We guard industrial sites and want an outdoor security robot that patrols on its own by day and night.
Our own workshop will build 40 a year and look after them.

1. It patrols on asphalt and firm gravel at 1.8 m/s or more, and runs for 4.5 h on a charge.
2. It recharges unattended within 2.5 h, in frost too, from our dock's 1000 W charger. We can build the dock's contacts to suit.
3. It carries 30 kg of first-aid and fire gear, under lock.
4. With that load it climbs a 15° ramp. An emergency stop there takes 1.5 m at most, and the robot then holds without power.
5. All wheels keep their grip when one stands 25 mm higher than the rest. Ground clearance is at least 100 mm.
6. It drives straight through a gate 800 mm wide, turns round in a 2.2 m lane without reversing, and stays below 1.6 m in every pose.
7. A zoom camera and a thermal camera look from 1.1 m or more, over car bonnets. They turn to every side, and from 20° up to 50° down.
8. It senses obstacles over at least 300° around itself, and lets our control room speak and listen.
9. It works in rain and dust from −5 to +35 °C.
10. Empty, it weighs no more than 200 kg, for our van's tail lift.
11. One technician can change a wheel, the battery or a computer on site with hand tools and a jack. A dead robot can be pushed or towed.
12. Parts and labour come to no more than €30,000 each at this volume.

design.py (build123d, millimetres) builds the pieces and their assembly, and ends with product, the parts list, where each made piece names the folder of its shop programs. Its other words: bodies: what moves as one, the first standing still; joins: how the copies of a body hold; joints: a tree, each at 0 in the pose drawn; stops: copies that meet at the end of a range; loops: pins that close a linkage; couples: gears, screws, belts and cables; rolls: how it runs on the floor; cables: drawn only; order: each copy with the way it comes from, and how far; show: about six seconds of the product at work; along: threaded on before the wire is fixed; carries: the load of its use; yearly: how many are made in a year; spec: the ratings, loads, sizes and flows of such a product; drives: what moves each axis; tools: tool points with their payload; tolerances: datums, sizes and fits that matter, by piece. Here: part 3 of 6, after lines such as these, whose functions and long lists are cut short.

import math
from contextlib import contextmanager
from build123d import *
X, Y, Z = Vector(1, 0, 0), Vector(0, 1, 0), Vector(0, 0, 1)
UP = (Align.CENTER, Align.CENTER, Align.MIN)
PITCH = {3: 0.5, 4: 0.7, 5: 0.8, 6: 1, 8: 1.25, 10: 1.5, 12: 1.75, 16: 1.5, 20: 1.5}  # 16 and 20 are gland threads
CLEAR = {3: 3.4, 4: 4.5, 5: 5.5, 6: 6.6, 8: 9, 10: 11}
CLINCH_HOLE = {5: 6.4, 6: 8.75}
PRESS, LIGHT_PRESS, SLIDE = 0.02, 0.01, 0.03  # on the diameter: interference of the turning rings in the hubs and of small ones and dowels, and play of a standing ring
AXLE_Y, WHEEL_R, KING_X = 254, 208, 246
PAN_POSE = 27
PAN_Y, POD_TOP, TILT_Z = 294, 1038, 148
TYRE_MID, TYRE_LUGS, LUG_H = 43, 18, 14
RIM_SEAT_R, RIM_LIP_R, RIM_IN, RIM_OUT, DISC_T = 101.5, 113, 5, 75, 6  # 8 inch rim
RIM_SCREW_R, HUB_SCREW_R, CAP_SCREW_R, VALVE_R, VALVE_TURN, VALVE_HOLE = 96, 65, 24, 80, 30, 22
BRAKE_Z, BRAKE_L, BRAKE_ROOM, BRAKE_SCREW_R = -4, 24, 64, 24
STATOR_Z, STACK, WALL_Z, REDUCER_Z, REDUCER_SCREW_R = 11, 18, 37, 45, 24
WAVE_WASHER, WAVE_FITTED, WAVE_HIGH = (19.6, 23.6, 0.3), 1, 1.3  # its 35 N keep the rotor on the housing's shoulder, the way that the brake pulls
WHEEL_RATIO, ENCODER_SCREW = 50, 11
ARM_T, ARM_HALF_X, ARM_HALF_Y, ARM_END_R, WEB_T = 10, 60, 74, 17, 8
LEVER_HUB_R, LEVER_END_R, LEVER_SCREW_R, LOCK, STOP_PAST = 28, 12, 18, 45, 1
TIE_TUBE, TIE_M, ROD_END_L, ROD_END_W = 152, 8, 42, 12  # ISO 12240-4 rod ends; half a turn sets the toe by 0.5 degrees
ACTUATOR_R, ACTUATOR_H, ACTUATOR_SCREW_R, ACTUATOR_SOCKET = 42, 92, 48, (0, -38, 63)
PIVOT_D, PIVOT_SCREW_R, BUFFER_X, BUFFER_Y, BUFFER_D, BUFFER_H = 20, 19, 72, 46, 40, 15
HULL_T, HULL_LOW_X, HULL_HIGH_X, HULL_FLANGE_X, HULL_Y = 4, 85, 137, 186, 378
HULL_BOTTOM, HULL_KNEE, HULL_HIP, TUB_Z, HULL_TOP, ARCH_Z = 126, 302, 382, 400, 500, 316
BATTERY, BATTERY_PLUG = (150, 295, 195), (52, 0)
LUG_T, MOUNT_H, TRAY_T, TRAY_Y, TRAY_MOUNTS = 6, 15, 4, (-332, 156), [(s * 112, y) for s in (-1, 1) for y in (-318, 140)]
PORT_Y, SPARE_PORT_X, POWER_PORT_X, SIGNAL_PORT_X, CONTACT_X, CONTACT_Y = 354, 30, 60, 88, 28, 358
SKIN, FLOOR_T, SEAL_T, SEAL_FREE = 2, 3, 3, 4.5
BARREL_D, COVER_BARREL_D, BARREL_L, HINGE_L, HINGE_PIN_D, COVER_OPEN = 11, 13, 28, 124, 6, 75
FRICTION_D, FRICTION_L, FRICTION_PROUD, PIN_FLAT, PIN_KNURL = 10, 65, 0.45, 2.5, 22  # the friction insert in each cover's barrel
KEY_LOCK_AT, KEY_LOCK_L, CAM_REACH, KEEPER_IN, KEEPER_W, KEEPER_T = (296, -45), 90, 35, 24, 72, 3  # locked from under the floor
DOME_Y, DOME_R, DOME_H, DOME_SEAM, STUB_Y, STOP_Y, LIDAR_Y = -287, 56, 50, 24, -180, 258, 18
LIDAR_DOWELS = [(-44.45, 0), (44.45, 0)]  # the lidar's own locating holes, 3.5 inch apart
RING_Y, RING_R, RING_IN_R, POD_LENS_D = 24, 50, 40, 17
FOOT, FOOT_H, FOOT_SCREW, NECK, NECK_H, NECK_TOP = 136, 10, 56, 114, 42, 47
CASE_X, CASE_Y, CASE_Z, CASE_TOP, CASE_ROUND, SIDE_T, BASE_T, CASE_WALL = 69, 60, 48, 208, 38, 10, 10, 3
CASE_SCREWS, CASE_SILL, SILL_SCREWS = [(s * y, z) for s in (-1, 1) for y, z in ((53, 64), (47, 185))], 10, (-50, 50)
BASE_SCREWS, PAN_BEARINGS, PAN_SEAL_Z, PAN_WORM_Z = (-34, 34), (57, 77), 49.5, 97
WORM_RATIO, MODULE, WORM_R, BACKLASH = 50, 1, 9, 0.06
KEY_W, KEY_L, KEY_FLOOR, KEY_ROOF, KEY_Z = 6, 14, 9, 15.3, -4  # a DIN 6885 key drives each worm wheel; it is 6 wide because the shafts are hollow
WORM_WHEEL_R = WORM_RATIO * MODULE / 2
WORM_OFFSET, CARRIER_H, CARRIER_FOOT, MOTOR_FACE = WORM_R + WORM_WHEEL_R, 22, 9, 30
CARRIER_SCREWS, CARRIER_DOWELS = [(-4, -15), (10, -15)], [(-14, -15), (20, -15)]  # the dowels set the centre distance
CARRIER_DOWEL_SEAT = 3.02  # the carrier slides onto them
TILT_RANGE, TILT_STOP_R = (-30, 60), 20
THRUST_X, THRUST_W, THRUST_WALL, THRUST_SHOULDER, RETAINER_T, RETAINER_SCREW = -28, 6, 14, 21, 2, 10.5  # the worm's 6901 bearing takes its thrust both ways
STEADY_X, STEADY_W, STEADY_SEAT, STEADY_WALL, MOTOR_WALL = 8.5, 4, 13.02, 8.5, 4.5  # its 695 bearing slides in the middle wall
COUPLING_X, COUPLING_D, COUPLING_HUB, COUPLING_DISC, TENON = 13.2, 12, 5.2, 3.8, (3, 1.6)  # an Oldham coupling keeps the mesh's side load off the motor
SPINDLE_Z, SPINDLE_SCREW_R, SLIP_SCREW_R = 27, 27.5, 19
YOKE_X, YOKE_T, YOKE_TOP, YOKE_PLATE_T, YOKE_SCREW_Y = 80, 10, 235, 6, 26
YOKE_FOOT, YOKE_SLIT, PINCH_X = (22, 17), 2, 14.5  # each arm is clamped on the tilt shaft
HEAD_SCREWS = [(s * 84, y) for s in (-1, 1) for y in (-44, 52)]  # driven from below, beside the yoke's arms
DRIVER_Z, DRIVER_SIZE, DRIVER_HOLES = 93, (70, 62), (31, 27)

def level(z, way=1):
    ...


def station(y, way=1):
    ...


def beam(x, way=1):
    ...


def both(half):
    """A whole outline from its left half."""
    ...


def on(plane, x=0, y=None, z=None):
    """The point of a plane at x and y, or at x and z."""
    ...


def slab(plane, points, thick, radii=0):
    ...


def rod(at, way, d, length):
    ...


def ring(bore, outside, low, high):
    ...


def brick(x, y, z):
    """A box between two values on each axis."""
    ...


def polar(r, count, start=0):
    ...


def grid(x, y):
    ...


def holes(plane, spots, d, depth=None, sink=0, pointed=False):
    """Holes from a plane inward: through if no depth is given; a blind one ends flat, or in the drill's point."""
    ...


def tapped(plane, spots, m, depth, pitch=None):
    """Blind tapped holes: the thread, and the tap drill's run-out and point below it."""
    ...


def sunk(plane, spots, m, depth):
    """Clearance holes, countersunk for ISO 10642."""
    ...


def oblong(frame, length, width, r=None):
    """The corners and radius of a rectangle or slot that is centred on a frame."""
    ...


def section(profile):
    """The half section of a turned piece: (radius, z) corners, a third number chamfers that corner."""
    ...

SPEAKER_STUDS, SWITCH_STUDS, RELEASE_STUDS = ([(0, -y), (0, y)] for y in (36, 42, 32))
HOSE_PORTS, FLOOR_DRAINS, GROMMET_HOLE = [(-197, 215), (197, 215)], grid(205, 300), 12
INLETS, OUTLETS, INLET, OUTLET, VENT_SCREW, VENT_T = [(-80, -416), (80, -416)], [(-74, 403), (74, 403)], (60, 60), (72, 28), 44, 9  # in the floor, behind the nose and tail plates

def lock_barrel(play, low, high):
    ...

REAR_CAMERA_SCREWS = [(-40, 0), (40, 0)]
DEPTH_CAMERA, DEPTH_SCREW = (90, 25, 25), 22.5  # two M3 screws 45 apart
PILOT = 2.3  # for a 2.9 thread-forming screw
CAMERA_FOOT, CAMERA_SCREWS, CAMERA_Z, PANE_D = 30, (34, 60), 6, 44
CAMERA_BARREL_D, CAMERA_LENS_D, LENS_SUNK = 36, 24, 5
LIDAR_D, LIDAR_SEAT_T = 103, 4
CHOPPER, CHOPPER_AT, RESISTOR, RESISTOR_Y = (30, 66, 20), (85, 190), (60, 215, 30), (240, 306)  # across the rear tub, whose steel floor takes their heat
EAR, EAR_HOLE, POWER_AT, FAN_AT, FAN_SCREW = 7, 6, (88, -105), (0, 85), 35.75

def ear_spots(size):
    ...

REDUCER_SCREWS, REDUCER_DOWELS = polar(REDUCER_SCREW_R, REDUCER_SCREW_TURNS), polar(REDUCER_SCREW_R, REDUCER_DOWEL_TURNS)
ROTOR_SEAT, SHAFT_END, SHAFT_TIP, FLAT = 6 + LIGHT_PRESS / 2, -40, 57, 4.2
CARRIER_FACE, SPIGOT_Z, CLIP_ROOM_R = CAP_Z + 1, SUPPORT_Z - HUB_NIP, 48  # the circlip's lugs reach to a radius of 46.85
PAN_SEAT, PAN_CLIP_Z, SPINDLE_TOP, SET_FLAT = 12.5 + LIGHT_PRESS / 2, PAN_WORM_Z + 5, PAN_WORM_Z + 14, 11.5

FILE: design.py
PAN_SPINDLE = [(11.2, SPINDLE_Z, 0.5), (33, SPINDLE_Z, 0.5), (33, SPINDLE_Z + 5), (15.98, SPINDLE_Z + 5), (15.98, NECK_TOP, 0.5), (14, NECK_TOP), (14, PAN_BEARINGS[0], 0.5), (PAN_SEAT, PAN_BEARINGS[0]),
               (PAN_SEAT, PAN_BEARINGS[1] + 7), (12.48, PAN_BEARINGS[1] + 7.5), (12.48, PAN_CLIP_Z), (11.95, PAN_CLIP_Z), (11.95, PAN_CLIP_Z + 1.3), (12.48, PAN_CLIP_Z + 1.3), (12.48, SPINDLE_TOP, 0.5), (7, SPINDLE_TOP), (7, 55), (11.2, 55)]
SPINDLE_FLAT, SPINDLE_KEY_Z = (PAN_WORM_Z - 12.5, PAN_WORM_Z - 3.5), PAN_WORM_Z + KEY_Z


def key_frame(z):
    """On the floor of a key's seat, opposite the shaft's flats."""
    return Plane((0, KEY_FLOOR, z), x_dir=Z, z_dir=Y)


def key_seat(z):
    with BuildSketch(key_frame(z)) as slot:
        SlotOverall(KEY_L, KEY_W)
    extrude(slot.sketch, KEY_W, mode=Mode.SUBTRACT)


def make_pan_spindle():
    with BuildPart() as spindle:
        revolve(section(PAN_SPINDLE), Axis.Z)
        add(brick((-8, 8), (-14, -SET_FLAT), SPINDLE_FLAT), mode=Mode.SUBTRACT)
        key_seat(SPINDLE_KEY_Z)
        holes(level(SPINDLE_Z + 5), polar(SPINDLE_SCREW_R, 4, 45), CLEAR[4], 5)
        holes(level(SPINDLE_Z + 5), polar(SLIP_SCREW_R, 2), 3, 5)
    return spindle.part


BASE_TOP, BASE_Y = CASE_Z + BASE_T, CASE_Y - CASE_SILL
PAN_WORM = Plane((0, WORM_OFFSET, PAN_WORM_Z), x_dir=-X, z_dir=Z)
TILT_WORM = Plane((CARRIER_H - CASE_X, -WORM_OFFSET, TILT_Z), x_dir=-Z, z_dir=X)
BRACKET_SCREWS, READER_SCREWS = [(36, -19), (36, 19)], [(32, -10), (32, 10)]


def make_positioner_base():
    pad = PAN_WORM_Z - CARRIER_H
    with BuildPart() as base:
        add(brick((-CASE_X, CASE_X), (-BASE_Y, BASE_Y), (CASE_Z, BASE_TOP)))
        add(slab(level(BASE_TOP), [(x, y, BASE_TOP) for x, y in ((-25, -25), (25, -25), (25, 55), (-25, 55))], pad - BASE_TOP, [25, 25, 4, 4]))
        add(rod((0, 0, pad), Z, 48, PAN_BEARINGS[1] + 7 - pad))
        for d, deep in ((40, PAN_SEAL_Z + 7), (37 - LIGHT_PRESS, PAN_BEARINGS[0] + 7), (33, PAN_BEARINGS[1])):  # lip seal, 6805 bearing, shoulder
            holes(level(CASE_Z, -1), [(0, 0)], d, deep - CASE_Z)
        holes(level(PAN_BEARINGS[1] + 7), [(0, 0)], 37 - LIGHT_PRESS, 7)
        tapped(PAN_WORM.offset(-CARRIER_H), CARRIER_SCREWS, 4, 8)
        holes(PAN_WORM.offset(-CARRIER_H), CARRIER_DOWELS, 3 - LIGHT_PRESS, 7)
        tapped(level(BASE_TOP), BRACKET_SCREWS, 3, 7)
        for s in (-1, 1):
            tapped(beam(s * CASE_X, s), [(y, s * (CASE_Z + BASE_T / 2)) for y in BASE_SCREWS], 4, 12)
            tapped(station(s * BASE_Y, s), [(x, -s * (CASE_Z + BASE_T / 2)) for x in SILL_SCREWS], 3, 8)
    return base.part


def case_outline(x, less):
    y, top = CASE_Y - less, CASE_TOP - less
    return [(x, -y, CASE_Z), (x, y, CASE_Z), (x, y, top), (x, -y, top)], [CASE_SILL - less, CASE_SILL - less, CASE_ROUND - less, CASE_ROUND - less]


SIDE_CHAMFER = 2

def make_positioner_side():
    inner, outer = Plane((CASE_X, 0, 0), x_dir=-Y, z_dir=-X), beam(CASE_X + SIDE_T)
    (screw_y, screw_z), sunk_x, swing = CASE_SCREWS[2], CASE_X + SIDE_T - 4, (TILT_RANGE[1] - TILT_RANGE[0]) / 2
    with BuildPart() as side:
        corners, radii = case_outline(CASE_X, 1)
        add(slab(beam(CASE_X), corners, sunk_x - CASE_X, radii))
        corners, radii = case_outline(sunk_x, 1)
        scallop = [(sunk_x, y, screw_z + z) for y, z in ((CASE_Y - 1, -4.5), (screw_y - 4.5, -4.5), (screw_y - 4.5, 4.5), (CASE_Y - 1, 4.5))]  # the lower screws' heads lie in these
        rounds = [2.5, 4.5, 4.5, 2.5]
        add(slab(beam(sunk_x), [*corners[:2], *scallop, *corners[2:], *((x, -y, z) for x, y, z in reversed(scallop))], 4, [*radii[:2], *rounds, *radii[2:], *rounds]))
        chamfer(side.faces().sort_by(Axis.X)[-1].edges(), SIDE_CHAMFER)
        with BuildSketch(outer):  # the tilt's stop pin meets this groove's ends, 1.5 degrees past its range
            SlotArc(Edge.make_three_point_arc(*((y, TILT_Z + z) for y, z in polar(TILT_STOP_R, (90 - swing, 90, 90 + swing)))), 7)
        extrude(amount=-4, mode=Mode.SUBTRACT)
        holes(inner, [(0, TILT_Z)], 26 - LIGHT_PRESS, 5)  # 6803 bearing
        holes(outer, [(0, TILT_Z)], 25, 4)  # lip seal
        holes(outer, [(0, TILT_Z)], 22)
        holes(outer, CASE_SCREWS[1::2], 8, 4)
        holes(outer, CASE_SCREWS, CLEAR[3])
        sunk(outer, [(y, CASE_Z + BASE_T / 2) for y in BASE_SCREWS], 4, SIDE_T)
        tapped(inner, [(y - WORM_OFFSET, TILT_Z - x) for x, y in CARRIER_SCREWS], 4, 6.5)
        holes(inner, [(y - WORM_OFFSET, TILT_Z - x) for x, y in CARRIER_DOWELS], 3 - LIGHT_PRESS, 7)
        tapped(inner, [(y, DRIVER_Z + z) for y, z in grid(*DRIVER_HOLES)] + [(y, TILT_Z + r) for r, y in READER_SCREWS], 3, 6.5)
    return side.part


def make_positioner_cover():
    x = CASE_X - 0.2
    with BuildPart() as cover:
        corners, radii = case_outline(-x, 0)
        add(slab(beam(-x), corners, 2 * x, radii))
        corners, radii = case_outline(-x, CASE_WALL)
        add(slab(beam(-x), [(a, y, max(z, BASE_TOP - 0.5)) for a, y, z in corners], 2 * x, [0, 0, *radii[2:]]), mode=Mode.SUBTRACT)
        add(brick((-x, x), (-BASE_Y, BASE_Y), (CASE_Z, BASE_TOP)), mode=Mode.SUBTRACT)
        split(bisect_by=station(-0.15, -1))
        front = station(-CASE_Y, -1)
        shoulder = CASE_TOP - CASE_ROUND
        add(slab(front, both([on(front, x, z=z) for x, z in ((55, CASE_Z + CASE_SILL), (47, 105), (60, shoulder))]), 1.5, [0, 280, 0, 0, 280, 0]))  # waisted field
        add(slab(front, both([on(front, 29, z=66), on(front, 43, z=shoulder)]), 2.7, [8, 0, 0, 8]))  # raised panel
        for k in range(6):  # ribs over the shoulder
            rib = (k - 2.5) * 10.5
            add(slab(beam(rib - 2), [(rib - 2, y - CASE_Y, z) for y, z in ((-4.5, 158), (1, 150), (3.5, 186), (-4.5, 172))], 4))
        for y, z in CASE_SCREWS[:2]:
            for s in (-1, 1):
                wall = -CASE_Y + 1.5 if z < TILT_Z else -CASE_Y + 5
                add(rod((s * x, y, z), -X * s, 10, 14))
                add(brick(sorted((s * x, s * (x - 14))), (wall, y), (z - 3, z + 3)))
                holes(beam(s * x, s), [(y, s * z)], PILOT, 12)
        for d, deep in ((6.5, CASE_SILL - 4), (CLEAR[3], CASE_SILL)):  # two screws in its rounded sill
            holes(front, [(x, CASE_Z + BASE_T / 2) for x in SILL_SCREWS], d, deep)
    return cover.part


MOTOR_SCREWS = grid(15.5, 15.5)[1:]  # NEMA 17; the fourth lies behind the foot


def make_worm_carrier():
    """x along the worm, y toward the wheel, z up from the worm's axis."""
    with BuildPart() as carrier:
        foot = [(THRUST_X, -21), (MOTOR_FACE, -21), (MOTOR_FACE, 21), (MOTOR_FACE - MOTOR_WALL, 21), (MOTOR_FACE - MOTOR_WALL, 6), (-7, 6), (THRUST_X + 9, THRUST_WALL), (THRUST_X, THRUST_WALL)]
        add(slab(level(-CARRIER_H), [(x, y, -CARRIER_H) for x, y in foot], CARRIER_FOOT, [0, 0, 0, 0, 6.5, 6.5, 0, 0]))
        add(brick((MOTOR_FACE - MOTOR_WALL, MOTOR_FACE), (-21, 21), (-CARRIER_H, 21)))
        add(brick((STEADY_X, STEADY_X + STEADY_W), (-STEADY_WALL - 2, 6), (-CARRIER_H, 0)))
        add(brick((STEADY_X, STEADY_X + STEADY_W), (-STEADY_WALL - 2, STEADY_WALL), (-STEADY_WALL, STEADY_WALL + 1)))
        add(brick((THRUST_X, THRUST_X + 9), (-21, THRUST_WALL), (-CARRIER_H, THRUST_WALL)))
        holes(beam(MOTOR_FACE), [(0, 0)], 22.2, MOTOR_WALL)  # NEMA 17 pilot
        holes(beam(MOTOR_FACE), MOTOR_SCREWS, CLEAR[3], MOTOR_WALL)
        holes(beam(THRUST_X, -1), [(0, 0)], 24 - LIGHT_PRESS, THRUST_W)  # 6901 bearing
        holes(beam(THRUST_X, -1), [(0, 0)], THRUST_SHOULDER, 9)  # the worm goes in through it
        holes(beam(STEADY_X, -1), [(0, 0)], STEADY_SEAT, STEADY_W)  # 695 bearing, bored in line with the other
        holes(beam(THRUST_X, -1), grid(RETAINER_SCREW, RETAINER_SCREW), 3, 9)
        holes(level(CARRIER_FOOT - CARRIER_H), CARRIER_SCREWS, CLEAR[4], CARRIER_FOOT)
        holes(level(CARRIER_FOOT - CARRIER_H), CARRIER_DOWELS, CARRIER_DOWEL_SEAT, CARRIER_FOOT)
    return carrier.part


def make_worm_retainer():
    with BuildPart() as plate:
        with BuildSketch():
            RectangleRounded(2 * RETAINER_SCREW + 9, 2 * RETAINER_SCREW + 9, 4)
            Circle(THRUST_SHOULDER / 2, mode=Mode.SUBTRACT)
        extrude(amount=RETAINER_T)
        sunk(level(RETAINER_T), grid(RETAINER_SCREW, RETAINER_SCREW), 3, RETAINER_T)
    return plate.part


READER_Z, BRACKET_TOP = PAN_CLIP_Z + 2, SPINDLE_TOP + 7


def make_ring_bracket():
    with BuildPart() as bracket:
        add(brick((28, 44), (-24, 24), (BASE_TOP, BASE_TOP + 4)))
        add(brick((WORM_WHEEL_R + 3, 44), (-14, 14), (BASE_TOP, READER_Z)))
        add(brick((37, 44), (-6, 6), (READER_Z, BRACKET_TOP)))
        add(brick((-8, 44), (-6, 6), (BRACKET_TOP - 4, BRACKET_TOP)))
        holes(level(BRACKET_TOP), [(0, 0)], 8.3, 4)
        holes(level(BASE_TOP + 4), BRACKET_SCREWS, CLEAR[3], 4)
        holes(level(READER_Z), READER_SCREWS, PILOT, 10)
    return bracket.part


TILT_SEAT, TILT_END = 8.5 + LIGHT_PRESS / 2, YOKE_X + YOKE_T
TILT_HALF = [(5, TILT_END), (8.49, TILT_END, 0.5), (8.49, CASE_X + 6), (TILT_SEAT, CASE_X + 5), (TILT_SEAT, CASE_X - 0.1), (9.75, CASE_X - 0.1), (9.75, CASE_X - 1), (12.48, CASE_X - 1, 0.5)]
TILT_SHAFT = TILT_HALF + [(r, -z, *edge) for r, z, *edge in reversed(TILT_HALF)]
TILT_FLATS, TILT_SLOT = [(7.7, (-TILT_END, -YOKE_X)), (7.7, (YOKE_X, TILT_END)), (SET_FLAT, (CARRIER_H - CASE_X + 4, CARRIER_H - CASE_X + 14))], (30, 34, 10)
TILT_KEY_Z = CARRIER_H - CASE_X - KEY_Z


def make_tilt_shaft():
    with BuildPart() as shaft:
        revolve(section(TILT_SHAFT), Axis.Z)
        add([brick((-9, 9), (-14, -y), z) for y, z in TILT_FLATS], mode=Mode.SUBTRACT)
        key_seat(TILT_KEY_Z)
        with BuildSketch(Plane((0, 0, TILT_SLOT[0]), x_dir=Z, z_dir=-Y)):
            SlotOverall(*TILT_SLOT[1:])  # the head's cable goes in here
        extrude(amount=14, mode=Mode.SUBTRACT)
    return shaft.part


TILT_STOP_PIN = polar(TILT_STOP_R, 1, 90 + sum(TILT_RANGE) / 2)


def make_yoke_arm(slit=True):
    """The set screw only clocks it on the shaft's flat; the pinch screw's clamp carries 23 N m."""
    high, (half, low) = YOKE_TOP - TILT_Z, YOKE_FOOT
    under = Plane((PINCH_X, -low, YOKE_T / 2), z_dir=-Y)
    with BuildPart() as arm:
        add(slab(Plane.XY, both([(36, high), (36, high - 20), (half, -low)]), YOKE_T, [0, 20, 3, 3, 20, 0]))
        holes(level(YOKE_T), [(0, 0)], 17)
        holes(level(YOKE_T), TILT_STOP_PIN, 6 - LIGHT_PRESS)  # the right arm carries the stop pin
        add(rod((0, -low, YOKE_T / 2), Y, 5, 12), mode=Mode.SUBTRACT)
        holes(under, [(0, 0)], CLEAR[5], low + YOKE_SLIT / 2)
        tapped(under.offset(-low - YOKE_SLIT / 2), [(0, 0)], 5, 14)
        if slit:
            add(brick((0, 36), (-YOKE_SLIT / 2, YOKE_SLIT / 2), (0, YOKE_T)), mode=Mode.SUBTRACT)
        tapped(Plane((0, high, YOKE_T / 2), x_dir=X, z_dir=Y), [(-YOKE_SCREW_Y, 0), (YOKE_SCREW_Y, 0)], 4, 12)
    return arm.part


YOKE_SCREWS = grid(YOKE_X + YOKE_T / 2, YOKE_SCREW_Y)


def make_yoke_plate():
    with BuildPart() as plate:
        with BuildSketch():
            with Locations((0, 4)):
                RectangleRounded(2 * (YOKE_X + YOKE_T), 112, 6)
        extrude(amount=YOKE_PLATE_T)
        holes(level(YOKE_PLATE_T), HEAD_SCREWS, CLEAR[5])
        sunk(level(YOKE_PLATE_T), YOKE_SCREWS, 4, YOKE_PLATE_T)
    return plate.part


# ======== Bought parts

def hexagon(flats, low, high):
    return slab(level(low), [(x, y, low) for x, y in polar(flats / math.sqrt(3), 6)], high - low)


CAP_HEAD, BUTTON_HEAD, KEY = {3: 5.5, 4: 7, 5: 8.5, 6: 10, 8: 13, 10: 16}, {3: 5.7, 4: 7.6, 5: 9.5, 6: 10.5}, {3: 2.5, 4: 3, 5: 4, 6: 5, 8: 6, 10: 8}


def make_screw(kind, m, length):
    r, tip = m / 2, [(0, -length), (m / 2, -length, 0.11 * m)]
    with BuildPart() as screw:
        if kind == "Cap":  # ISO 4762
            head, top = [(r, 0), (CAP_HEAD[m] / 2, 0), (CAP_HEAD[m] / 2, m, 0.1 * m)], m
        elif kind == "Button":  # ISO 7380
            head, top = [(r, 0), (BUTTON_HEAD[m] / 2, 0), (BUTTON_HEAD[m] / 2, 0.08 * m), (0.43 * BUTTON_HEAD[m], 0.27 * m), (0.27 * BUTTON_HEAD[m], 0.55 * m)], 0.55 * m
        elif kind == "Countersunk":  # ISO 10642
            head, top = [(r, -0.62 * m), (1.12 * m, 0)], 0
        elif kind == "Set":  # ISO 4026
            head, top = [(r, 0)], 0
        else:  # pan head, thread-forming
            tip, head, top = [(0, -length), (0.3, -length), (r, 2.3 - length)], [(r, 0), (2.75, 0), (2.75, 1.4), (1.8, 2.4)], 2.4
        revolve(section([*tip, *head, (0, top)]), Axis.Z)
        add(hexagon(KEY[m] if kind == "Cap" else 0.6 * m, top - 0.4 * m, top), mode=Mode.SUBTRACT)
    return screw.part


def make_nut(m, flats, high, flange=0):
    with BuildPart() as nut:
        add(hexagon(flats, 0, high))
        if flange:
            add(rod((0, 0, 0), Z, flange, 0.2 * m))
        Hole(m / 2)
    return nut.part


def make_clinch_nut(m):  # the sheet flows into an undercut of its shank, which is drawn plain
    with BuildPart() as nut:
        add([ring(m, 1.3 * m + 3, 0, 2 + (m > 5) * 2), ring(m, CLINCH_HOLE[m], -0.9, 0)])
    return nut.part


def make_weld_stud(m, length):
    with BuildPart() as stud:
        revolve(section([(0, 0), (m / 2 + 0.75, 0), (m / 2 + 0.75, 1), (m / 2, 1), (m / 2, length, 0.4), (0, length)]), Axis.Z)
    return stud.part


def make_sleeve(bore, outside, length, edge=0.0):
    """Bearing rings, spacers, pins, panes and magnets."""
    with BuildPart() as sleeve:
        revolve(section([(bore / 2, 0), (outside / 2, 0, *[edge] * bool(edge)), (outside / 2, length, *[edge] * bool(edge)), (bore / 2, length)]), Axis.Z)
    return sleeve.part


def make_dowel(d, length):
    with BuildPart() as dowel:  # m6
        revolve(section([(0, 0), (d / 2 + 0.005, 0, 0.1 * d), (d / 2 + 0.005, length, 0.1 * d), (0, length)]), Axis.Z)
    return dowel.part


def make_spring_pin(d, length):  # ISO 8752, drawn as pressed in; its slot faces the way of the load
    wall = d / 5
    with BuildPart() as pin:
        revolve(section([(d / 2 - wall, 0), (d / 2, 0, wall / 2), (d / 2, length, wall / 2), (d / 2 - wall, length)]), Axis.Z)
        add(brick((-0.35, 0.35), (-d, 0), (0, length)), mode=Mode.SUBTRACT)
    return pin.part


def make_standoff():
    with BuildPart() as standoff:
        add([hexagon(5.5, 0, 8), rod((0, 0, -5), Z, 3, 5)])
        holes(level(8), [(0, 0)], 3, 6)
    return standoff.part


def make_circlip(groove, thick, lug, back, hole, wide, gap):
    r, beside, down = groove / 2, (gap + wide) / 2, (Align.CENTER, Align.MAX)
    with BuildPart() as clip:  # DIN 471
        with BuildSketch() as flat:
            with Locations((0, 0.2 * back)):
                Circle(r + 0.8 * back)
            with Locations((-beside, -0.6 * r), (beside, -0.6 * r)):
                Rectangle(wide, r + lug, align=down)
            Circle(r + lug, mode=Mode.INTERSECT)
            Circle(r, mode=Mode.SUBTRACT)
            Rectangle(gap, r + 2 * lug, align=down, mode=Mode.SUBTRACT)
            fillet(flat.vertices(), 0.15 * back)
            with Locations(*[(x, -math.sqrt((r + lug - hole) ** 2 - x ** 2)) for x in (-beside, beside)]):
                Circle(hole / 2, mode=Mode.SUBTRACT)
        extrude(amount=thick)
    return clip.part


def make_wave_washer():  # drawn 0.3 into the lip that it presses on
    bore, outside, thick = WAVE_WASHER
    rise = (WAVE_HIGH - thick) / 2
    edge = lambda d: Edge.make_spline([(x, y, rise * (1 + math.cos(3 * math.atan2(y, x)))) for x, y in polar(d / 2, 36)], periodic=True)
    with BuildPart() as washer:
        extrude(Face.make_surface_from_curves(edge(bore), edge(outside)), thick, dir=Z)
    return washer.part


def make_key():
    with BuildPart() as key:  # DIN 6885 A
        with BuildSketch():
            SlotOverall(KEY_L, KEY_W)
        extrude(amount=KEY_W)
        chamfer(key.edges().group_by(Axis.Z)[0] + key.edges().group_by(Axis.Z)[-1], 0.3)
    return key.part


def make_lip_seal(bore, outside, width):  # sold oversize for its seat; drawn at the nominal size
    r, big = bore / 2, outside / 2
    with BuildPart() as seal:
        revolve(section([(r + 0.6, 0), (big, 0), (big, width, 0.4), (big - 1.2, width), (big - 1.2, 1.4), (r + 1.6, 1.4), (r + 1.6, 0.8 * width), (r, 0.7 * width), (r, 0.55 * width)]), Axis.Z)
    return seal.part


def make_flanged_bush(bore, outside, length, flange, thick):  # sold oversize for its seat; drawn as pressed in
    with BuildPart() as bush:
        add([ring(bore, outside, 0, length - thick), ring(bore, flange, -thick, 0)])
    return bush.part


def make_kingpin(length):
    with BuildPart() as pin:  # ISO 7379, 16 shoulder, M12
        revolve(section([(0, -18), (6, -18, 1), (6, 0), (7.98, 0, 0.4), (7.98, length), (12, length), (12, length + 11, 1), (0, length + 11)]), Axis.Z)
        add(hexagon(8, length + 5, length + 11), mode=Mode.SUBTRACT)
    return pin.part


GLANDS = {12: (15, 8.3, 22, 6.2), 16: (19, 10.6, 25, 9.2)}  # spanner, dome's radius, height, and the seal's bore on its cable


def make_gland(m):
    flats, dome, high, bore = GLANDS[m]
    with BuildPart() as gland:
        add([rod((0, 0, -8), Z, m, 15), hexagon(flats, 0, 3.5)])
        revolve(section([(0, 6), (dome, 6), (dome, high - 5), (dome - 2.3, high), (0, high)]), Axis.Z)
        Hole(bore / 2)
    return gland.part


def make_blind_plug():
    with BuildPart() as plug:
        add([rod((0, 0, -6), Z, 16, 6), hexagon(19, 0, 4)])
    return plug.part


PLUGS = {"Signal": (16, 19, 12, 15, 42), "Steering": (16, 19, 12, 16, 42), "Power": (20, 24, 17, 21, 48)}  # the socket's wall thread, spanner and nose thread; the plug's diameter and length
SOCKET_NOSE, PLUG_SEAT = 15, 6


def make_socket(kind):
    m, flats, nose, *_ = PLUGS[kind]
    with BuildPart() as socket:
        add([rod((0, 0, -7), Z, m, 7), hexagon(flats, 0, 3), rod((0, 0, 3), Z, nose, SOCKET_NOSE - 3)])
    return socket.part


def make_plug(kind):
    *_, nose, d, length = PLUGS[kind]
    with BuildPart() as plug:
        revolve(section([(nose / 2, 0), (d / 2, 0, 0.5), (d / 2, 16), (d / 2 - 1, 17), (d / 2 - 1, length - 10), (d / 2 - 4, length), (0, length), (0, SOCKET_NOSE - PLUG_SEAT), (nose / 2, SOCKET_NOSE - PLUG_SEAT)]), Axis.Z)
    return plug.part


LUG_BARREL = (0, 9, 14)


def make_cable_lug():
    with BuildPart() as lug:
        add([rod((0, 0, 0), Z, 11, 1), brick((-2.5, 2.5), (0, 9), (0, 1)), brick((-2.5, 2.5), (8, 9), (0, 6)), rod(LUG_BARREL, -Z, 5.5, 9)])
        holes(level(1), [(0, 0)], 6.4, 1)
    return lug.part


GROMMETS = {"Split": (GROMMET_HOLE, FLOOR_T, 4), "Hose": (16, FLOOR_T, 10), "Lidar": (16, SKIN, 5), "Head": (16, SKIN, 10)}  # hole, wall, and what it grips


def make_grommet(hole, wall, bore):
    r = hole / 2
    with BuildPart() as grommet:
        revolve(section([(bore / 2, 2), (r + 2.5, 2, 1), (r + 2.5, 0), (r, 0), (r, -wall), (r + 0.8, -wall), (r + 0.8, -wall - 1.5, 0.7), (bore / 2, -wall - 1.5)]), Axis.Z)
    return grommet.part


def make_buffer():
    with BuildPart() as buffer:
        revolve(section([(0, -8), (4, -8, 0.8), (4, 0), (BUFFER_D / 2, 0), (BUFFER_D / 2, BUFFER_H, 0.5), (0, BUFFER_H)]), Axis.Z)
    return buffer.part


def make_tray_mount():
    with BuildPart() as mount:
        add([rod((0, 0, 0), Z, 20, MOUNT_H), rod((0, 0, -LUG_T), Z, 6, LUG_T)])
        holes(level(MOUNT_H), [(0, 0)], 6, 7)
    return mount.part


def make_rod_end():
    """The eye's axis is z; the shank points along +x."""
    with BuildPart() as end:
        add([rod((0, 0, -4.5), Z, 24, 9), rod((0, 0, 0), X, TIE_M, ROD_END_L)])
        Sphere(8, mode=Mode.SUBTRACT)
    return end.part


def make_rod_end_ball():
    with BuildPart() as ball:
        Sphere(7.95)
        Box(30, 30, ROD_END_W, mode=Mode.INTERSECT)
        Hole(TIE_M / 2 + 0.02)
    return ball.part


def make_tyre():
    crown, half = WHEEL_R - LUG_H, (RIM_OUT - RIM_IN - DISC_T) / 2
    at = lambda r, z: Vector(r, 0, z)

    def carcass(less):
        bead, lip, wide, shoulder = (0.978 * RIM_SEAT_R - less, half - less), (RIM_LIP_R + 0.5, half - less), (152, 49 - less), (crown - 12 - less, 43 - less)
        edges = [Edge.make_line(at(bead[0], -bead[1]), at(*bead)), Edge.make_three_point_arc(at(*shoulder), at(crown - less, 0), at(shoulder[0], -shoulder[1]))]
        for s in (-1, 1):
            edges += [Edge.make_line(at(bead[0], s * bead[1]), at(lip[0], s * lip[1])), Edge.make_three_point_arc(*(at(r, s * z) for r, z in (lip, wide, shoulder)))]
        return Solid.revolve(Face(Wire(edges)), 360, Axis.Z)

    envelope = Solid.make_sphere(WHEEL_R) & slab(station(-60), [(r, -60, z) for r, z in ((158, 41), (168, 51), (191, 51), (215, 20), (215, -20), (191, -51), (168, -51), (158, -41))], 120)
    bar = [(-19, -7), (-5, -7), (-4, 7), (30, 46), (32, 56), (19, 56), (17, 47), (-18, 9)]  # one lug: along the tread, across it
    lug = slab(beam(140), [(140, y, z) for y, z in bar], 80) & envelope.solid()
    with BuildPart() as tyre:
        add(carcass(0))
        lugs = [lug, lug.mirror(Plane.XY).rotate(Axis.Z, 180 / TYRE_LUGS)]
        add([one.rotate(Axis.Z, k * 360 / TYRE_LUGS) for k in range(TYRE_LUGS) for one in lugs])
        add(carcass(7), mode=Mode.SUBTRACT)
    return tyre.part


def make_valve():
    with BuildPart() as valve:
        add([rod((VALVE_R - 3.5, 0, TYRE_MID), X, 9, RIM_SEAT_R - VALVE_R + 3), rod((VALVE_R, 0, TYRE_MID), Z, 7, 34), rod((VALVE_R, 0, TYRE_MID + 30), Z, 9.5, 12)])
    return valve.part


def make_stator_stack():
    with BuildPart() as stack:
        add(ring(51, 70, 0, STACK))
        with PolarLocations(25.5, 18):
            Box(2.4, 1.2, STACK, align=UP, mode=Mode.SUBTRACT)
    return stack.part


def make_stator_coils():
    with BuildPart() as coils:
        add(ring(53.6, 66, 0, 5))
        with PolarLocations(30, 18):
            Box(9, 1, 4, align=UP, mode=Mode.SUBTRACT)
    return coils.part


def make_motor_rotor():
    with BuildPart() as rotor:
        add(ring(40, 49.8, -2, STACK + 2))
        with PolarLocations(24.9, 20):
            Box(5, 0.5, 3 * STACK, mode=Mode.SUBTRACT)
    return rotor.part


def d_bore(low, high):
    add(rod((0, 0, low), Z, 10.02, high - low).cut(brick((-6, 6), (FLAT + 0.02, 6), (low, high))), mode=Mode.SUBTRACT)


def make_brake_body():
    with BuildPart() as body:
        add(ring(19, 56, 0, BRAKE_L))  # magnet and release coil
        holes(level(BRAKE_L), polar(BRAKE_SCREW_R, 3, 90), 3.2, BRAKE_L)
    return body.part


def make_brake_disc():
    with BuildPart() as disc:
        add([rod((0, 0, BRAKE_L + 0.3), Z, 41, 8), rod((0, 0, BRAKE_L - 6), Z, 17, 15)])  # armature, drawn released, and its hub
        d_bore(BRAKE_L - 6, BRAKE_L + 9)
    return disc.part


def make_encoder():
    with BuildPart() as encoder:
        with BuildSketch():
            SlotCenterToCenter(2 * ENCODER_SCREW, 14)
        extrude(amount=3)
        Box(6, 6, 4, align=UP)
        holes(level(3), [(-ENCODER_SCREW, 0), (ENCODER_SCREW, 0)], 3.2)
    return encoder.part


def make_reducer_case():
    with BuildPart() as case:
        revolve(section([(9, REDUCER_Z), (32, REDUCER_Z, 0.5), (32, RIM_OUT + 1, 0.5), (29.5, RIM_OUT + 1), (29.5, REDUCER_Z + 14), (9, REDUCER_Z + 14)]), Axis.Z)
        holes(level(REDUCER_Z, -1), REDUCER_SCREWS, 5, 10)
        holes(level(REDUCER_Z, -1), REDUCER_DOWELS, 6.02, 10)
    return case.part


def make_reducer_sun():
    with BuildPart() as sun:
        add(rod((0, 0, REDUCER_Z + 1), Z, 17, 13.5))
        d_bore(REDUCER_Z + 1, SHAFT_TIP + 1)
    return sun.part


def make_reducer_carrier():
    with BuildPart() as carrier:
        revolve(section([(0, REDUCER_Z + 15), (29, REDUCER_Z + 15), (29, CARRIER_FACE, 0.5), (0, CARRIER_FACE)]), Axis.Z)
        holes(level(CARRIER_FACE), polar(CAP_SCREW_R, 8), 5, 9)
    return carrier.part


def make_actuator_case():
    with BuildPart() as case:
        with BuildSketch():
            RectangleRounded(2 * ACTUATOR_R, 2 * ACTUATOR_R, 8)
        extrude(amount=8)
        revolve(section([(0, 0), (ACTUATOR_R - 1, 0), (ACTUATOR_R - 1, 44, 1), (38, 44), (38, ACTUATOR_H - 16), (40, ACTUATOR_H - 16), (40, ACTUATOR_H, 2), (0, ACTUATOR_H)]), Axis.Z)
        holes(level(0, -1), [(0, 0)], 51, 20)
        holes(level(8), polar(ACTUATOR_SCREW_R, 4, 45), CLEAR[6], 8)
        add(rod(Vector(ACTUATOR_SOCKET) + Y * 2, -Y, PLUGS["Steering"][2], SOCKET_NOSE + 2))  # L-coded M12 socket
    return case.part


def make_actuator_output():
    face = -ARM_T - 1
    with BuildPart() as output:
        add([rod((0, 0, face), Z, 50, 19.5 - face), rod((0, 0, face - 4), Z, 16, 4)])
        holes(level(face, -1), polar(LEVER_SCREW_R, 6), 5, 10)
        holes(level(face, -1), polar(LEVER_SCREW_R, 2, 90), 6.02, 10)
    return output.part


def make_battery():
    with BuildPart() as battery:
        with BuildSketch():
            RectangleRounded(*BATTERY[:2], 6)
        extrude(amount=BATTERY[2])
        chamfer(battery.faces().sort_by(Axis.Z)[-1].edges(), 5)  # leads it into the belly's window
        for s in (-1, 1):  # a recessed handle at each end of the underside
            add(brick((-50, 50), sorted((s * 60, s * 120)), (0, 28)).cut(rod((-50, s * 90, 7), X, 12, 100)), mode=Mode.SUBTRACT)
        add(brick((BATTERY_PLUG[0] - 10, BATTERY_PLUG[0] + 10), (-18, 18), (BATTERY[2] - 14, BATTERY[2])), mode=Mode.SUBTRACT)  # keyed socket
    return battery.part


def make_battery_plug():
    with BuildPart() as plug:
        add([brick((-9.95, 9.95), (-17.95, 17.95), (-13.5, 0)), brick((-14, 14), (-24, 24), (0, 20))])
    return plug.part


def sockets(size):
    """Where a unit's keyed sockets lie in its top: one row along the middle, or one along each side."""
    rows = int((size[1] - 4) / 12)
    return [(x, 12 * (k - (rows - 1) / 2), size[2] - 6) for x in ([0] if size[0] < 50 else [9 - size[0] / 2, size[0] / 2 - 9]) for k in range(rows)]


def make_unit(size, fins=False):
    """A cased electronic unit with two ears, its sockets and, if it runs hot, fins."""
    length, width, high = size
    with BuildPart() as unit:
        with BuildSketch():
            RectangleRounded(length, width, 3)
        extrude(amount=high)
        with BuildSketch():
            RectangleRounded(min(length - 8, 40), width + 4 * EAR, 4)
        extrude(amount=2)
        if fins:
            with Locations((0, 0, high - 6)):
                with GridLocations(9, 0, int((length - 32) / 9), 1):
                    Box(5, width, 6, align=UP, mode=Mode.SUBTRACT)
        with Locations(*sockets(size)):
            Box(10, 9.5, 6, align=UP, mode=Mode.SUBTRACT)
        holes(level(2), ear_spots(size), EAR_HOLE, 2)
    return unit.part


def make_brake_resistor():
    """A finned aluminium case on two ears, with a terminal box for the element and its thermostat."""
    width, length, high = RESISTOR
    with BuildPart() as resistor:
        Box(width, length, high, align=UP)
        with BuildSketch():
            RectangleRounded(width - 20, length + 4 * EAR, 4)
        extrude(amount=2)
        with Locations((0, 15, high - 8)):
            with GridLocations(9, 0, 6, 1):
                Box(5, length - 30, 8, align=UP, mode=Mode.SUBTRACT)
        add(brick((-5, 5), (10 - length / 2, 20 - length / 2), (high - 6, high)), mode=Mode.SUBTRACT)
        holes(level(2), ear_spots(RESISTOR), EAR_HOLE, 2)
    return resistor.part


def make_fan():
    with BuildPart() as fan:
        with BuildSketch():
            RectangleRounded(80, 80, 5)
            Circle(38, mode=Mode.SUBTRACT)
        extrude(amount=25)
        add(rod((0, 0, 0), Z, 34, 23))
        with PolarLocations(28, 7):
            Box(24, 3, 12, align=UP)
        holes(level(25), grid(FAN_SCREW, FAN_SCREW), CLEAR[4], 25)
    return fan.part


SPEAKER_H = 34  # with its amplifier, potted behind the magnet


def make_speaker():
    with BuildPart() as speaker:
        with BuildSketch():
            Circle(30)
            SlotCenterToCenter(2 * SPEAKER_STUDS[1][1], 14, rotation=90)
        extrude(amount=3)
        revolve(section([(0, 0), (28, 0), (28, 5), (17, 18), (17, SPEAKER_H), (0, SPEAKER_H)]), Axis.Z)
        revolve(section([(0, 0), (25, 0), (0, 12)]), Axis.Z, mode=Mode.SUBTRACT)
        holes(level(3), SPEAKER_STUDS, EAR_HOLE, 3)
    return speaker.part


MAIN_SWITCH, RELEASE_SOCKET = (76, 70, 40), (56, 50, 36)


def make_switch(size, knob):
    with BuildPart() as switch:
        add(make_unit(size))
        add([rod((0, 0, size[2]), Z, knob, 6), brick((-knob / 7, knob / 7), (1 - knob / 2, knob / 2 - 1), (size[2] + 6, size[2] + 20))])
    return switch.part


def make_release_socket():
    """The brakes' hand switch plugs in here; it lies in the right bay."""
    with BuildPart() as release:
        add(make_unit(RELEASE_SOCKET))
        add(ring(14, 20, RELEASE_SOCKET[2], RELEASE_SOCKET[2] + 12))
    return release.part


def make_vent(size, deep):
    """A louvred filter mat on a flange, and the fan or duct that stands through the floor."""
    length, width = size
    with BuildPart() as vent:
        add(slab(Plane.XY, oblong(level(-VENT_T), 2 * VENT_SCREW + 16, width + 10)[0], VENT_T, 4))
        add(slab(Plane.XY, oblong(Plane.XY, length, width)[0], deep, 4))
        with Locations((0, 0, -VENT_T)):
            with GridLocations(0, 7, 1, int(width / 7)):
                Box(length, 4, 4, align=UP, mode=Mode.SUBTRACT)
        add(slab(Plane.XY, oblong(Plane.XY, length - 4, width - 4)[0], deep, min(size) / 2 - 2.5), mode=Mode.SUBTRACT)
        if length == width:
            add(rod((0, 0, 0), Z, 28, deep - 2))
            with PolarLocations(19, 5):
                Box(14, 3, deep / 2, align=UP)
        holes(level(0), [(-VENT_SCREW, 0), (VENT_SCREW, 0)], CLEAR[5], VENT_T)
    return vent.part


def make_lock_case():
    with BuildPart() as case:
        revolve(section([(0, -4), (13, -4, 1.5), (13, 0), (0, 0)]), Axis.Z)
        add([lock_barrel(0, 0, 20), rod((0, 0, 20), Z, 17, KEY_LOCK_L - 20)])
        Hole(6.05)
    return case.part


def make_lock_core():
    with BuildPart() as core:
        add([rod((0, 0, -4), Z, 12, KEY_LOCK_L + 4.2), brick((-4, 4), (-4, 4), (KEY_LOCK_L, KEY_LOCK_L + 3))])
        add(brick((-4, 4), (-1, 1), (-4, 20)), mode=Mode.SUBTRACT)  # keyway
        holes(level(KEY_LOCK_L + 3), [(0, 0)], 4, 9)
    return core.part


def make_lock_cam():
    with BuildPart() as cam:
        add(slab(Plane.XY, [(x, y, 0) for x, y in ((-8, -8), (CAM_REACH, -8), (CAM_REACH, 8), (-8, 8))], 3, [8, 4, 4, 8]))
        add(brick((-4.02, 4.02), (-4.02, 4.02), (0, 3)), mode=Mode.SUBTRACT)
    return cam.part


def make_hinge_pin():
    with BuildPart() as pin:
        revolve(section([(0, 0), (HINGE_PIN_D / 2 + 0.02, 0, 0.4), (HINGE_PIN_D / 2 + 0.02, PIN_KNURL), (HINGE_PIN_D / 2 - 0.015, PIN_KNURL + 1), (HINGE_PIN_D / 2 - 0.015, HINGE_L, 0.6), (0, HINGE_L)]), Axis.Z)
        add(brick((-3, 3), (PIN_FLAT, 4), (PIN_KNURL + 2, HINGE_L)), mode=Mode.SUBTRACT)
    return pin.part


def make_friction_core():
    with BuildPart() as core:
        add(ring(HINGE_PIN_D, 8, -FRICTION_PROUD, FRICTION_L + FRICTION_PROUD))  # its ends stand proud, between the shims
        add(brick((-2, 2), (PIN_FLAT + 0.02, 3.2), (0, FRICTION_L)))
    return core.part


def make_shaft_socket():
    with BuildPart() as socket:
        add(rod((0, 0, -14), Z, 9.95, 14))
        holes(level(0), [(0, 0)], 8, 7)
    return socket.part


HEAD_PLUG_L = 32


def make_head_plug():
    with BuildPart() as plug:
        revolve(section([(0, -6), (4, -6, 0.5), (4, 0), (5, 0), (5, HEAD_PLUG_L - 8), (3, HEAD_PLUG_L), (0, HEAD_PLUG_L)]), Axis.Z)
    return plug.part


def make_strip(length, width, thick):
    """Cover glasses and tapes."""
    with BuildPart() as strip:
        Box(length, width, thick, align=UP)
    return strip.part


def make_depth_camera():
    length, high, deep = DEPTH_CAMERA
    with BuildPart() as camera:
        with BuildSketch():
            SlotOverall(length, high)
        extrude(amount=deep)
        with BuildSketch():
            SlotOverall(length - 4, high - 4)
        extrude(amount=2, mode=Mode.SUBTRACT)
        holes(level(deep), [(-DEPTH_SCREW, 0), (DEPTH_SCREW, 0)], 3, 5)
    return camera.part


def make_depth_window():
    with BuildPart() as pane:
        with BuildSketch(level(0.5)):
            SlotOverall(DEPTH_CAMERA[0] - 4, DEPTH_CAMERA[1] - 4)
        extrude(amount=1.5)
        for x, d in ((-32, 9), (-11, 14), (18, 9), (33, 7)):  # two imagers, projector and colour lens
            holes(level(0.5, -1), [(x, 0)], d, 1.5)
    return pane.part


def make_camera(width, length, front=2):
    """A block camera: z runs backward, its foot faces +y."""
    with BuildPart() as camera:
        add(brick((-width / 2, width / 2), (-width / 2, CAMERA_FOOT), (CAMERA_Z + 16, CAMERA_Z + length)))
        add(rod((0, 0, front), Z, CAMERA_BARREL_D, CAMERA_Z + 18 - front))
        holes(level(front, -1), [(0, 0)], CAMERA_LENS_D, LENS_SUNK + 1.5, sink=CAMERA_LENS_D + 2 * LENS_SUNK)
        holes(station(CAMERA_FOOT), [(0, -z) for z in CAMERA_SCREWS], 3, 6)
    return camera.part


def make_pod_camera():
    with BuildPart() as camera:
        revolve(section([(0, -SKIN - 3), (4, -SKIN - 2.4), (POD_LENS_D / 2, -SKIN), (POD_LENS_D / 2, 16), (0, 16)]), Axis.Z)
        add(brick((-15, 15), (-15, 15), (16, 28)))
    return camera.part


def make_rear_camera():
    with BuildPart() as camera:
        with BuildSketch():
            SlotOverall(176, 92)
        extrude(amount=28)
        fillet(camera.faces().sort_by(Axis.Z)[-1].edges(), 5)
        for s in (-1, 1):  # a dome over each lens
            middle = (s * 34, 0, 26)
            with Locations(middle):
                Sphere(39, arc_size1=0, align=(Align.CENTER, Align.CENTER, Align.MIN))
            add(rod(middle, (s * 0.45, 0, 1), 28, 41))
        holes(level(0, -1), REAR_CAMERA_SCREWS, 4, 8)
    return camera.part


LIDAR_BANDS = (0, 15, 57, 72)


def make_lidar_base():
    with BuildPart() as base:
        Cylinder(LIDAR_D / 2, LIDAR_BANDS[1], align=UP)
        add(rod((0, LIDAR_D / 2 - 2, 7), Y, 10, 11))  # the moulded grip of its own lead
        holes(level(0, -1), [(0, 0)], 6.35, 8)  # 1/4-20
        holes(level(0, -1), LIDAR_DOWELS, 4.05, 5)
    return base.part


def make_lidar_screw():
    with BuildPart() as screw:
        add([rod((0, 0, -12.7), Z, 6.35, 12.7), rod((0, 0, 0), Z, 11, 3.4)])
        add(hexagon(4, 1, 3.4), mode=Mode.SUBTRACT)
    return screw.part

def make_dome_aerial():
    with BuildPart() as dome:
        with BuildSketch(Plane.XZ):
            Ellipse(DOME_R, DOME_H)
            Rectangle(2 * DOME_R, 2 * DOME_R, align=(Align.MIN, Align.MIN), mode=Mode.INTERSECT)
        revolve(axis=Axis.Z)
        add([rod((0, 0, -2), Z, 2 * DOME_R, 2), rod((0, 0, -19), Z, 16, 14)])
        revolve(section([(0, -5), (DOME_R + 1.5, -5), (DOME_R + 1.5, -2, 1), (0, -2)]), Axis.Z)  # the base's rim
        add(ring(2 * DOME_R * math.cos(math.asin(DOME_SEAM / DOME_H)) - 2, 2 * DOME_R, DOME_SEAM, DOME_SEAM + 0.8), mode=Mode.SUBTRACT)  # the seam of its cap
    return dome.part


def make_stub_aerial():
    with BuildPart() as stub:
        revolve(section([(0, -14), (8, -14), (8, 0), (13, 0), (13, 12), (12, 13), (12, 58, 2), (0, 58)]), Axis.Z)
    return stub.part


def make_stop_body():
    with BuildPart() as body:
        revolve(section([(0, -13), (11, -13), (11, 0), (14.75, 0), (14.75, 11, 1), (9.2, 11), (9.2, 5), (0, 5)]), Axis.Z)
    return body.part


def make_stop_head():
    with BuildPart() as head:
        add(rod((0, 0, 20), Z, 40, 19))
        fillet(head.edges().sort_by(Axis.Z)[-1], 9.5)
        add(rod((0, 0, 10), Z, 18, 10))
    return head.part


def make_stop_contacts():
    with BuildPart() as contacts:
        add([brick((-14.5, 14.5), (-14.5, 14.5), (-19, -13)), brick((-10, 10), (-19, 19), (-47, -19))])
    return contacts.part


def make_stepper(length):
    with BuildPart() as motor:
        with BuildSketch() as face:
            Rectangle(42.3, 42.3)
            chamfer(face.vertices(), 4)
        extrude(amount=-length)
        add(rod((0, 0, 0), Z, 22, 2))
        holes(level(2), [(0, 0)], 5.4, 14)
        holes(level(0), grid(15.5, 15.5), 3, 4.5)
    return motor.part


STEPPER_SHAFT_L, SHAFT_FLAT = 7.5, 2


def make_stepper_shaft():
    with BuildPart() as shaft:
        add(rod((0, 0, -11.8), Z, 5, 11.8 + STEPPER_SHAFT_L))
        add(brick((-3, 3), (-3, -SHAFT_FLAT), (2.5, STEPPER_SHAFT_L)), mode=Mode.SUBTRACT)
    return shaft.part


def make_coupling_hub():
    with BuildPart() as hub:
        Cylinder(COUPLING_D / 2, COUPLING_HUB + TENON[1], align=UP)
        with Locations((0, 0, COUPLING_HUB)):
            with GridLocations(0, COUPLING_D + TENON[0], 1, 2):
                Box(COUPLING_D, COUPLING_D, TENON[1], align=UP, mode=Mode.SUBTRACT)
        holes(level(0, -1), [(0, 0)], 5.02, COUPLING_HUB + TENON[1])
        add(rod((0, 0, COUPLING_HUB / 2), -Y, 3, COUPLING_D), mode=Mode.SUBTRACT)
    return hub.part


def make_coupling_disc():
    with BuildPart() as disc:
        Cylinder(COUPLING_D / 2, COUPLING_DISC, align=UP)
        Box(COUPLING_D, *TENON, align=UP, mode=Mode.SUBTRACT)
        with Locations(Pos(0, 0, COUPLING_DISC - TENON[1]) * Rot(0, 0, 90)):
            Box(COUPLING_D, *TENON, align=UP, mode=Mode.SUBTRACT)
    return disc.part


WORM_END, WORM_TURNS, FLANK = COUPLING_X + COUPLING_HUB - 0.2, 5, math.radians(20)


WORM_WASHER = (5.3, 15, 1.2)


def make_worm():
    """z along the worm, toward its motor; one right-hand thread, whose tooth faces +x at the middle."""
    tip, root, lead = WORM_R + MODULE, WORM_R - 1.25 * MODULE, math.pi * MODULE
    half = lambda r: (lead / 4 - (r - WORM_R) * math.tan(FLANK)) / lead * 360
    start = -WORM_TURNS * lead / 2
    at = lambda r, turn: Vector(r, 0, start).rotate(Axis.Z, turn - 180 * WORM_TURNS)
    edges = [Edge.make_three_point_arc(at(tip, -half(tip)), at(tip, 0), at(tip, half(tip))), Edge.make_three_point_arc(at(root, half(root)), at(root, 180), at(root, -half(root)))]
    edges += [Edge.make_spline([at(r, s * half(r)) for r in (root + (tip - root) * k / 8 for k in range(9))]) for s in (-1, 1)]
    with BuildPart() as worm:
        add(Solid.extrude_linear_with_rotation(Face(Wire(edges)), (0, 0, start), (0, 0, -2 * start), 360 * WORM_TURNS))
        revolve(section([(0, THRUST_X + 0.2), (6, THRUST_X + 0.2, 0.3), (6, THRUST_X + THRUST_W), (7.5, THRUST_X + THRUST_W), (7.5, 0), (3.5, 0), (3.5, STEADY_X), (2.5, STEADY_X), (2.5, WORM_END, 0.3), (0, WORM_END)]), Axis.Z)
        add([brick((-3, 3), (SHAFT_FLAT, 3), (COUPLING_X, WORM_END)), rod((0, 0, THRUST_X), Z, 5, 11)], mode=Mode.SUBTRACT)
    return worm.part


def make_worm_wheel():  # its teeth are drawn straight, at the worm's lead angle
    involute = lambda angle: math.tan(angle) - angle
    half_gap = lambda r: math.degrees((math.pi * MODULE / 2 + BACKLASH) / (2 * WORM_WHEEL_R) - involute(FLANK) + involute(math.acos(WORM_WHEEL_R * math.cos(FLANK) / r)))
    slant = Vector(0, 5 * MODULE / (2 * WORM_R), 5)
    flanks = [[Vector(r, 0, 0).rotate(Axis.Z, s * half_gap(r)) - slant * 1.1 for r in (WORM_WHEEL_R + k * MODULE for k in (-1.25, 0, 1.1))] for s in (-1, 1)]
    gap = Solid.extrude(Face(Wire([*(Edge.make_three_point_arc(*flank) for flank in flanks), *(Edge.make_line(flanks[0][k], flanks[1][k]) for k in (0, -1))])), slant * 2.2)
    with BuildPart() as wheel:
        revolve(section([(12.5, -13), (14.2, -13), (14.2, -12), (18, -12), (18, -5), (WORM_WHEEL_R + MODULE, -5), (WORM_WHEEL_R + MODULE, 5), (12.5, 5)]), Axis.Z)
        add([gap.rotate(Axis.Z, k * 360 / WORM_RATIO) for k in range(WORM_RATIO)], mode=Mode.SUBTRACT)
        add([rod((0, 0, -8.5), -Y, 4, 19), brick((-KEY_W / 2, KEY_W / 2), (0, KEY_ROOF), (-13, 5))], mode=Mode.SUBTRACT)
    return wheel.part


def make_slip_ring():
    with BuildPart() as stator:
        add([rod((0, 0, -2.5), Z, 45, 2.5), rod((0, 0, 0), Z, 22, 26)])
        holes(level(26), [(0, 0)], 8.4, 12)
        holes(level(0), polar(SLIP_SCREW_R, 2), CLEAR[3], 3)
    return stator.part


def make_angle_reader():
    with BuildPart() as reader:
        add(brick((21, 36), (-14, 14), (0, 7)))
        holes(level(7), READER_SCREWS, CLEAR[3], 7)
    return reader.part


# ======== The assembly line: where each copy goes, on which link, and in what order

PLACES, BODIES, JOINS, FASTENERS = {}, {"chassis": []}, [], {}
JOINTS, STOPS, LOOPS, COUPLES, DRIVES, WHEELS = [], [], [], [], [], []
ORDER, LINK = [[]], ["chassis"]
STANDARD = {"Cap": "ISO4762 M", "Button": "ISO7380 M", "Countersunk": "ISO10642 M", "Set": "ISO4026 M", "Tapping": "TAPPING "}
HERE = Location()


def where(at):
    return at.location if isinstance(at, Plane) else at


def point(at, *p):
    return [round(v, 4) for v in (where(at) * Pos(*p)).position]


def aim(at, way):
    return [round(v, 6) for v in (where(at) * Pos(Vector(way))).position - where(at).position]


def lay(piece, at=HERE, body=None):
    PLACES.setdefault(piece, []).append(where(at))
    name = f"{piece}-{len(PLACES[piece])}"
    BODIES.setdefault(body or LINK[-1], []).append(name)
    return name


def step(names, at=HERE, way=Z, far=60):
    """way: where it comes from, in the frame at; or a list of moves from its place outward."""
    ORDER[-1].append({"put": list(names), **({"path": [aim(at, move) for move in way]} if isinstance(way, list) else {"from": aim(at, way), "travel": far})})


def join(how, *pairs):
    JOINS.extend([a, b, how] for a, b in pairs)


def put(piece, at=HERE, way=Z, far=60, **joins):
    name = lay(piece, at)
    step([name], at, way, far)
    for how, others in joins.items():
        join(how, *((name, o) for o in ([others] if isinstance(others, str) else others)))
    return name


def put_all(piece, at, spots, way=Z, far=30, **joins):
    names = [lay(piece, where(at) * Pos(*spot)) for spot in spots]
    step(names, at, way, far)
    for how, host in joins.items():
        join(how, *((name, host) for name in names))
    return names


def screws(kind, m, length, at, spots=((0, 0),), far=0, way=Z):
    """All threads in metal get medium thread locker, which also seals those that pass a wall."""
    piece = f"{kind} screw {'' if kind == 'Tapping' else 'M'}{m}x{length}"
    FASTENERS[piece] = {"bought": f"{STANDARD[kind]}{m}x{length}", "finish": "stainless steel"}
    return put_all(piece, at, spots, way, far or length + 8)


STUDS = {"Weld": ("AlMg3", "aluminium 5052-H32", "aluminium"), "Steel weld": ("steel 4.8, copper plated", "mild steel S235", "copper")}


def studs(m, length, at, spots, host, kind="Weld"):
    piece, (grade, material, finish) = f"{kind} stud M{m}x{length}", STUDS[kind]
    FASTENERS[piece] = {"bought": f"weld stud M{m} x {length}, ISO 13918 PT, {grade}", "material": material, "finish": finish, "threads": [thread(m, (0, 0, 2), (0, 0, length), True)]}
    join("weld", *((host, stud) for stud in put_all(piece, at, spots, far=10)))


def dowels(d, length, at, spots, host):
    """at: their inner end; they are driven in from +z."""
    piece = f"Dowel {d}x{length}"
    FASTENERS[piece] = {"bought": f"hardened dowel pin {d} m6 x {length}, steel, ISO 8734", "material": "hardened steel, 60 HRC", "finish": "ground steel"}
    put_all(piece, at, spots, far=length + 4, press=host)


def thread(d, a, b, male=False, pitch=None):
    return {"male": male, "d": d, "pitch": pitch or PITCH[d], "from": list(a), "to": list(b)}


def bearing(piece, at, inner_link, outer_link, way=Z, far=60):
    rings = lay(piece + " inner", at, inner_link), lay(piece + " outer", at, outer_link)
    step(rings, at, way, far)
    return rings


@contextmanager
def link(name):
    LINK.append(name)
    yield
    LINK.pop()


@contextmanager
def aside(name, at=HERE, way=Z, far=100):
    """What is put together on a bench of its own, and then goes in as one."""
    ORDER.append([])
    yield
    steps = ORDER.pop()
    ORDER[-1].append({"group": name, "steps": steps})
    step(["@" + name], at, way, far)


def hinge(name, parent, at, axis=Z, **more):
    JOINTS.append({"name": name, "type": "hinge", "on": parent, "moves": name, "at": point(at, 0, 0, 0), "axis": aim(at, axis), **more})


FLIP, TURN = Rot(0, 180, 0), Rot(0, 0, 180)
ENDS = {"front": TURN, "rear": HERE}  # hull pieces are drawn at the rear
AXLES = {"front": Pos(0, -AXLE_Y, WHEEL_R), "rear": Pos(0, AXLE_Y, WHEEL_R) * TURN}
AXLE_LINK = {"front": "front axle", "rear": "chassis"}
PAN = Pos(0, PAN_Y, POD_TOP + SKIN)
HEAD = PAN * Rot(0, 0, PAN_POSE)


def wheel_frame(end, s):
    return AXLES[end] * Plane((s * KING_X, 0, 0), x_dir=Y * s, z_dir=X * s).location


def corner_name(end, s):
    return f"{end} {'left' if wheel_frame(end, s).position.X > 0 else 'right'}"


def port_frame(end, x):
    """Under the tub's floor, z down; x as on that end's axle."""
    return AXLES[end] * Pos(x, AXLE_Y - PORT_Y, TUB_Z - HULL_T - WHEEL_R) * FLIP


PORT_KINDS = [("Signal", -SIGNAL_PORT_X), ("Power", -POWER_PORT_X), ("Steering", SPARE_PORT_X), ("Power", POWER_PORT_X), ("Signal", SIGNAL_PORT_X)]


IN_TUB = [(piece, size, Pos(x, y, TUB_Z) * Rot(0, 0, 90)) for piece, size, (x, y) in (("Brake chopper", CHOPPER, CHOPPER_AT), *(("Brake resistor", RESISTOR, (0, y)) for y in RESISTOR_Y))]
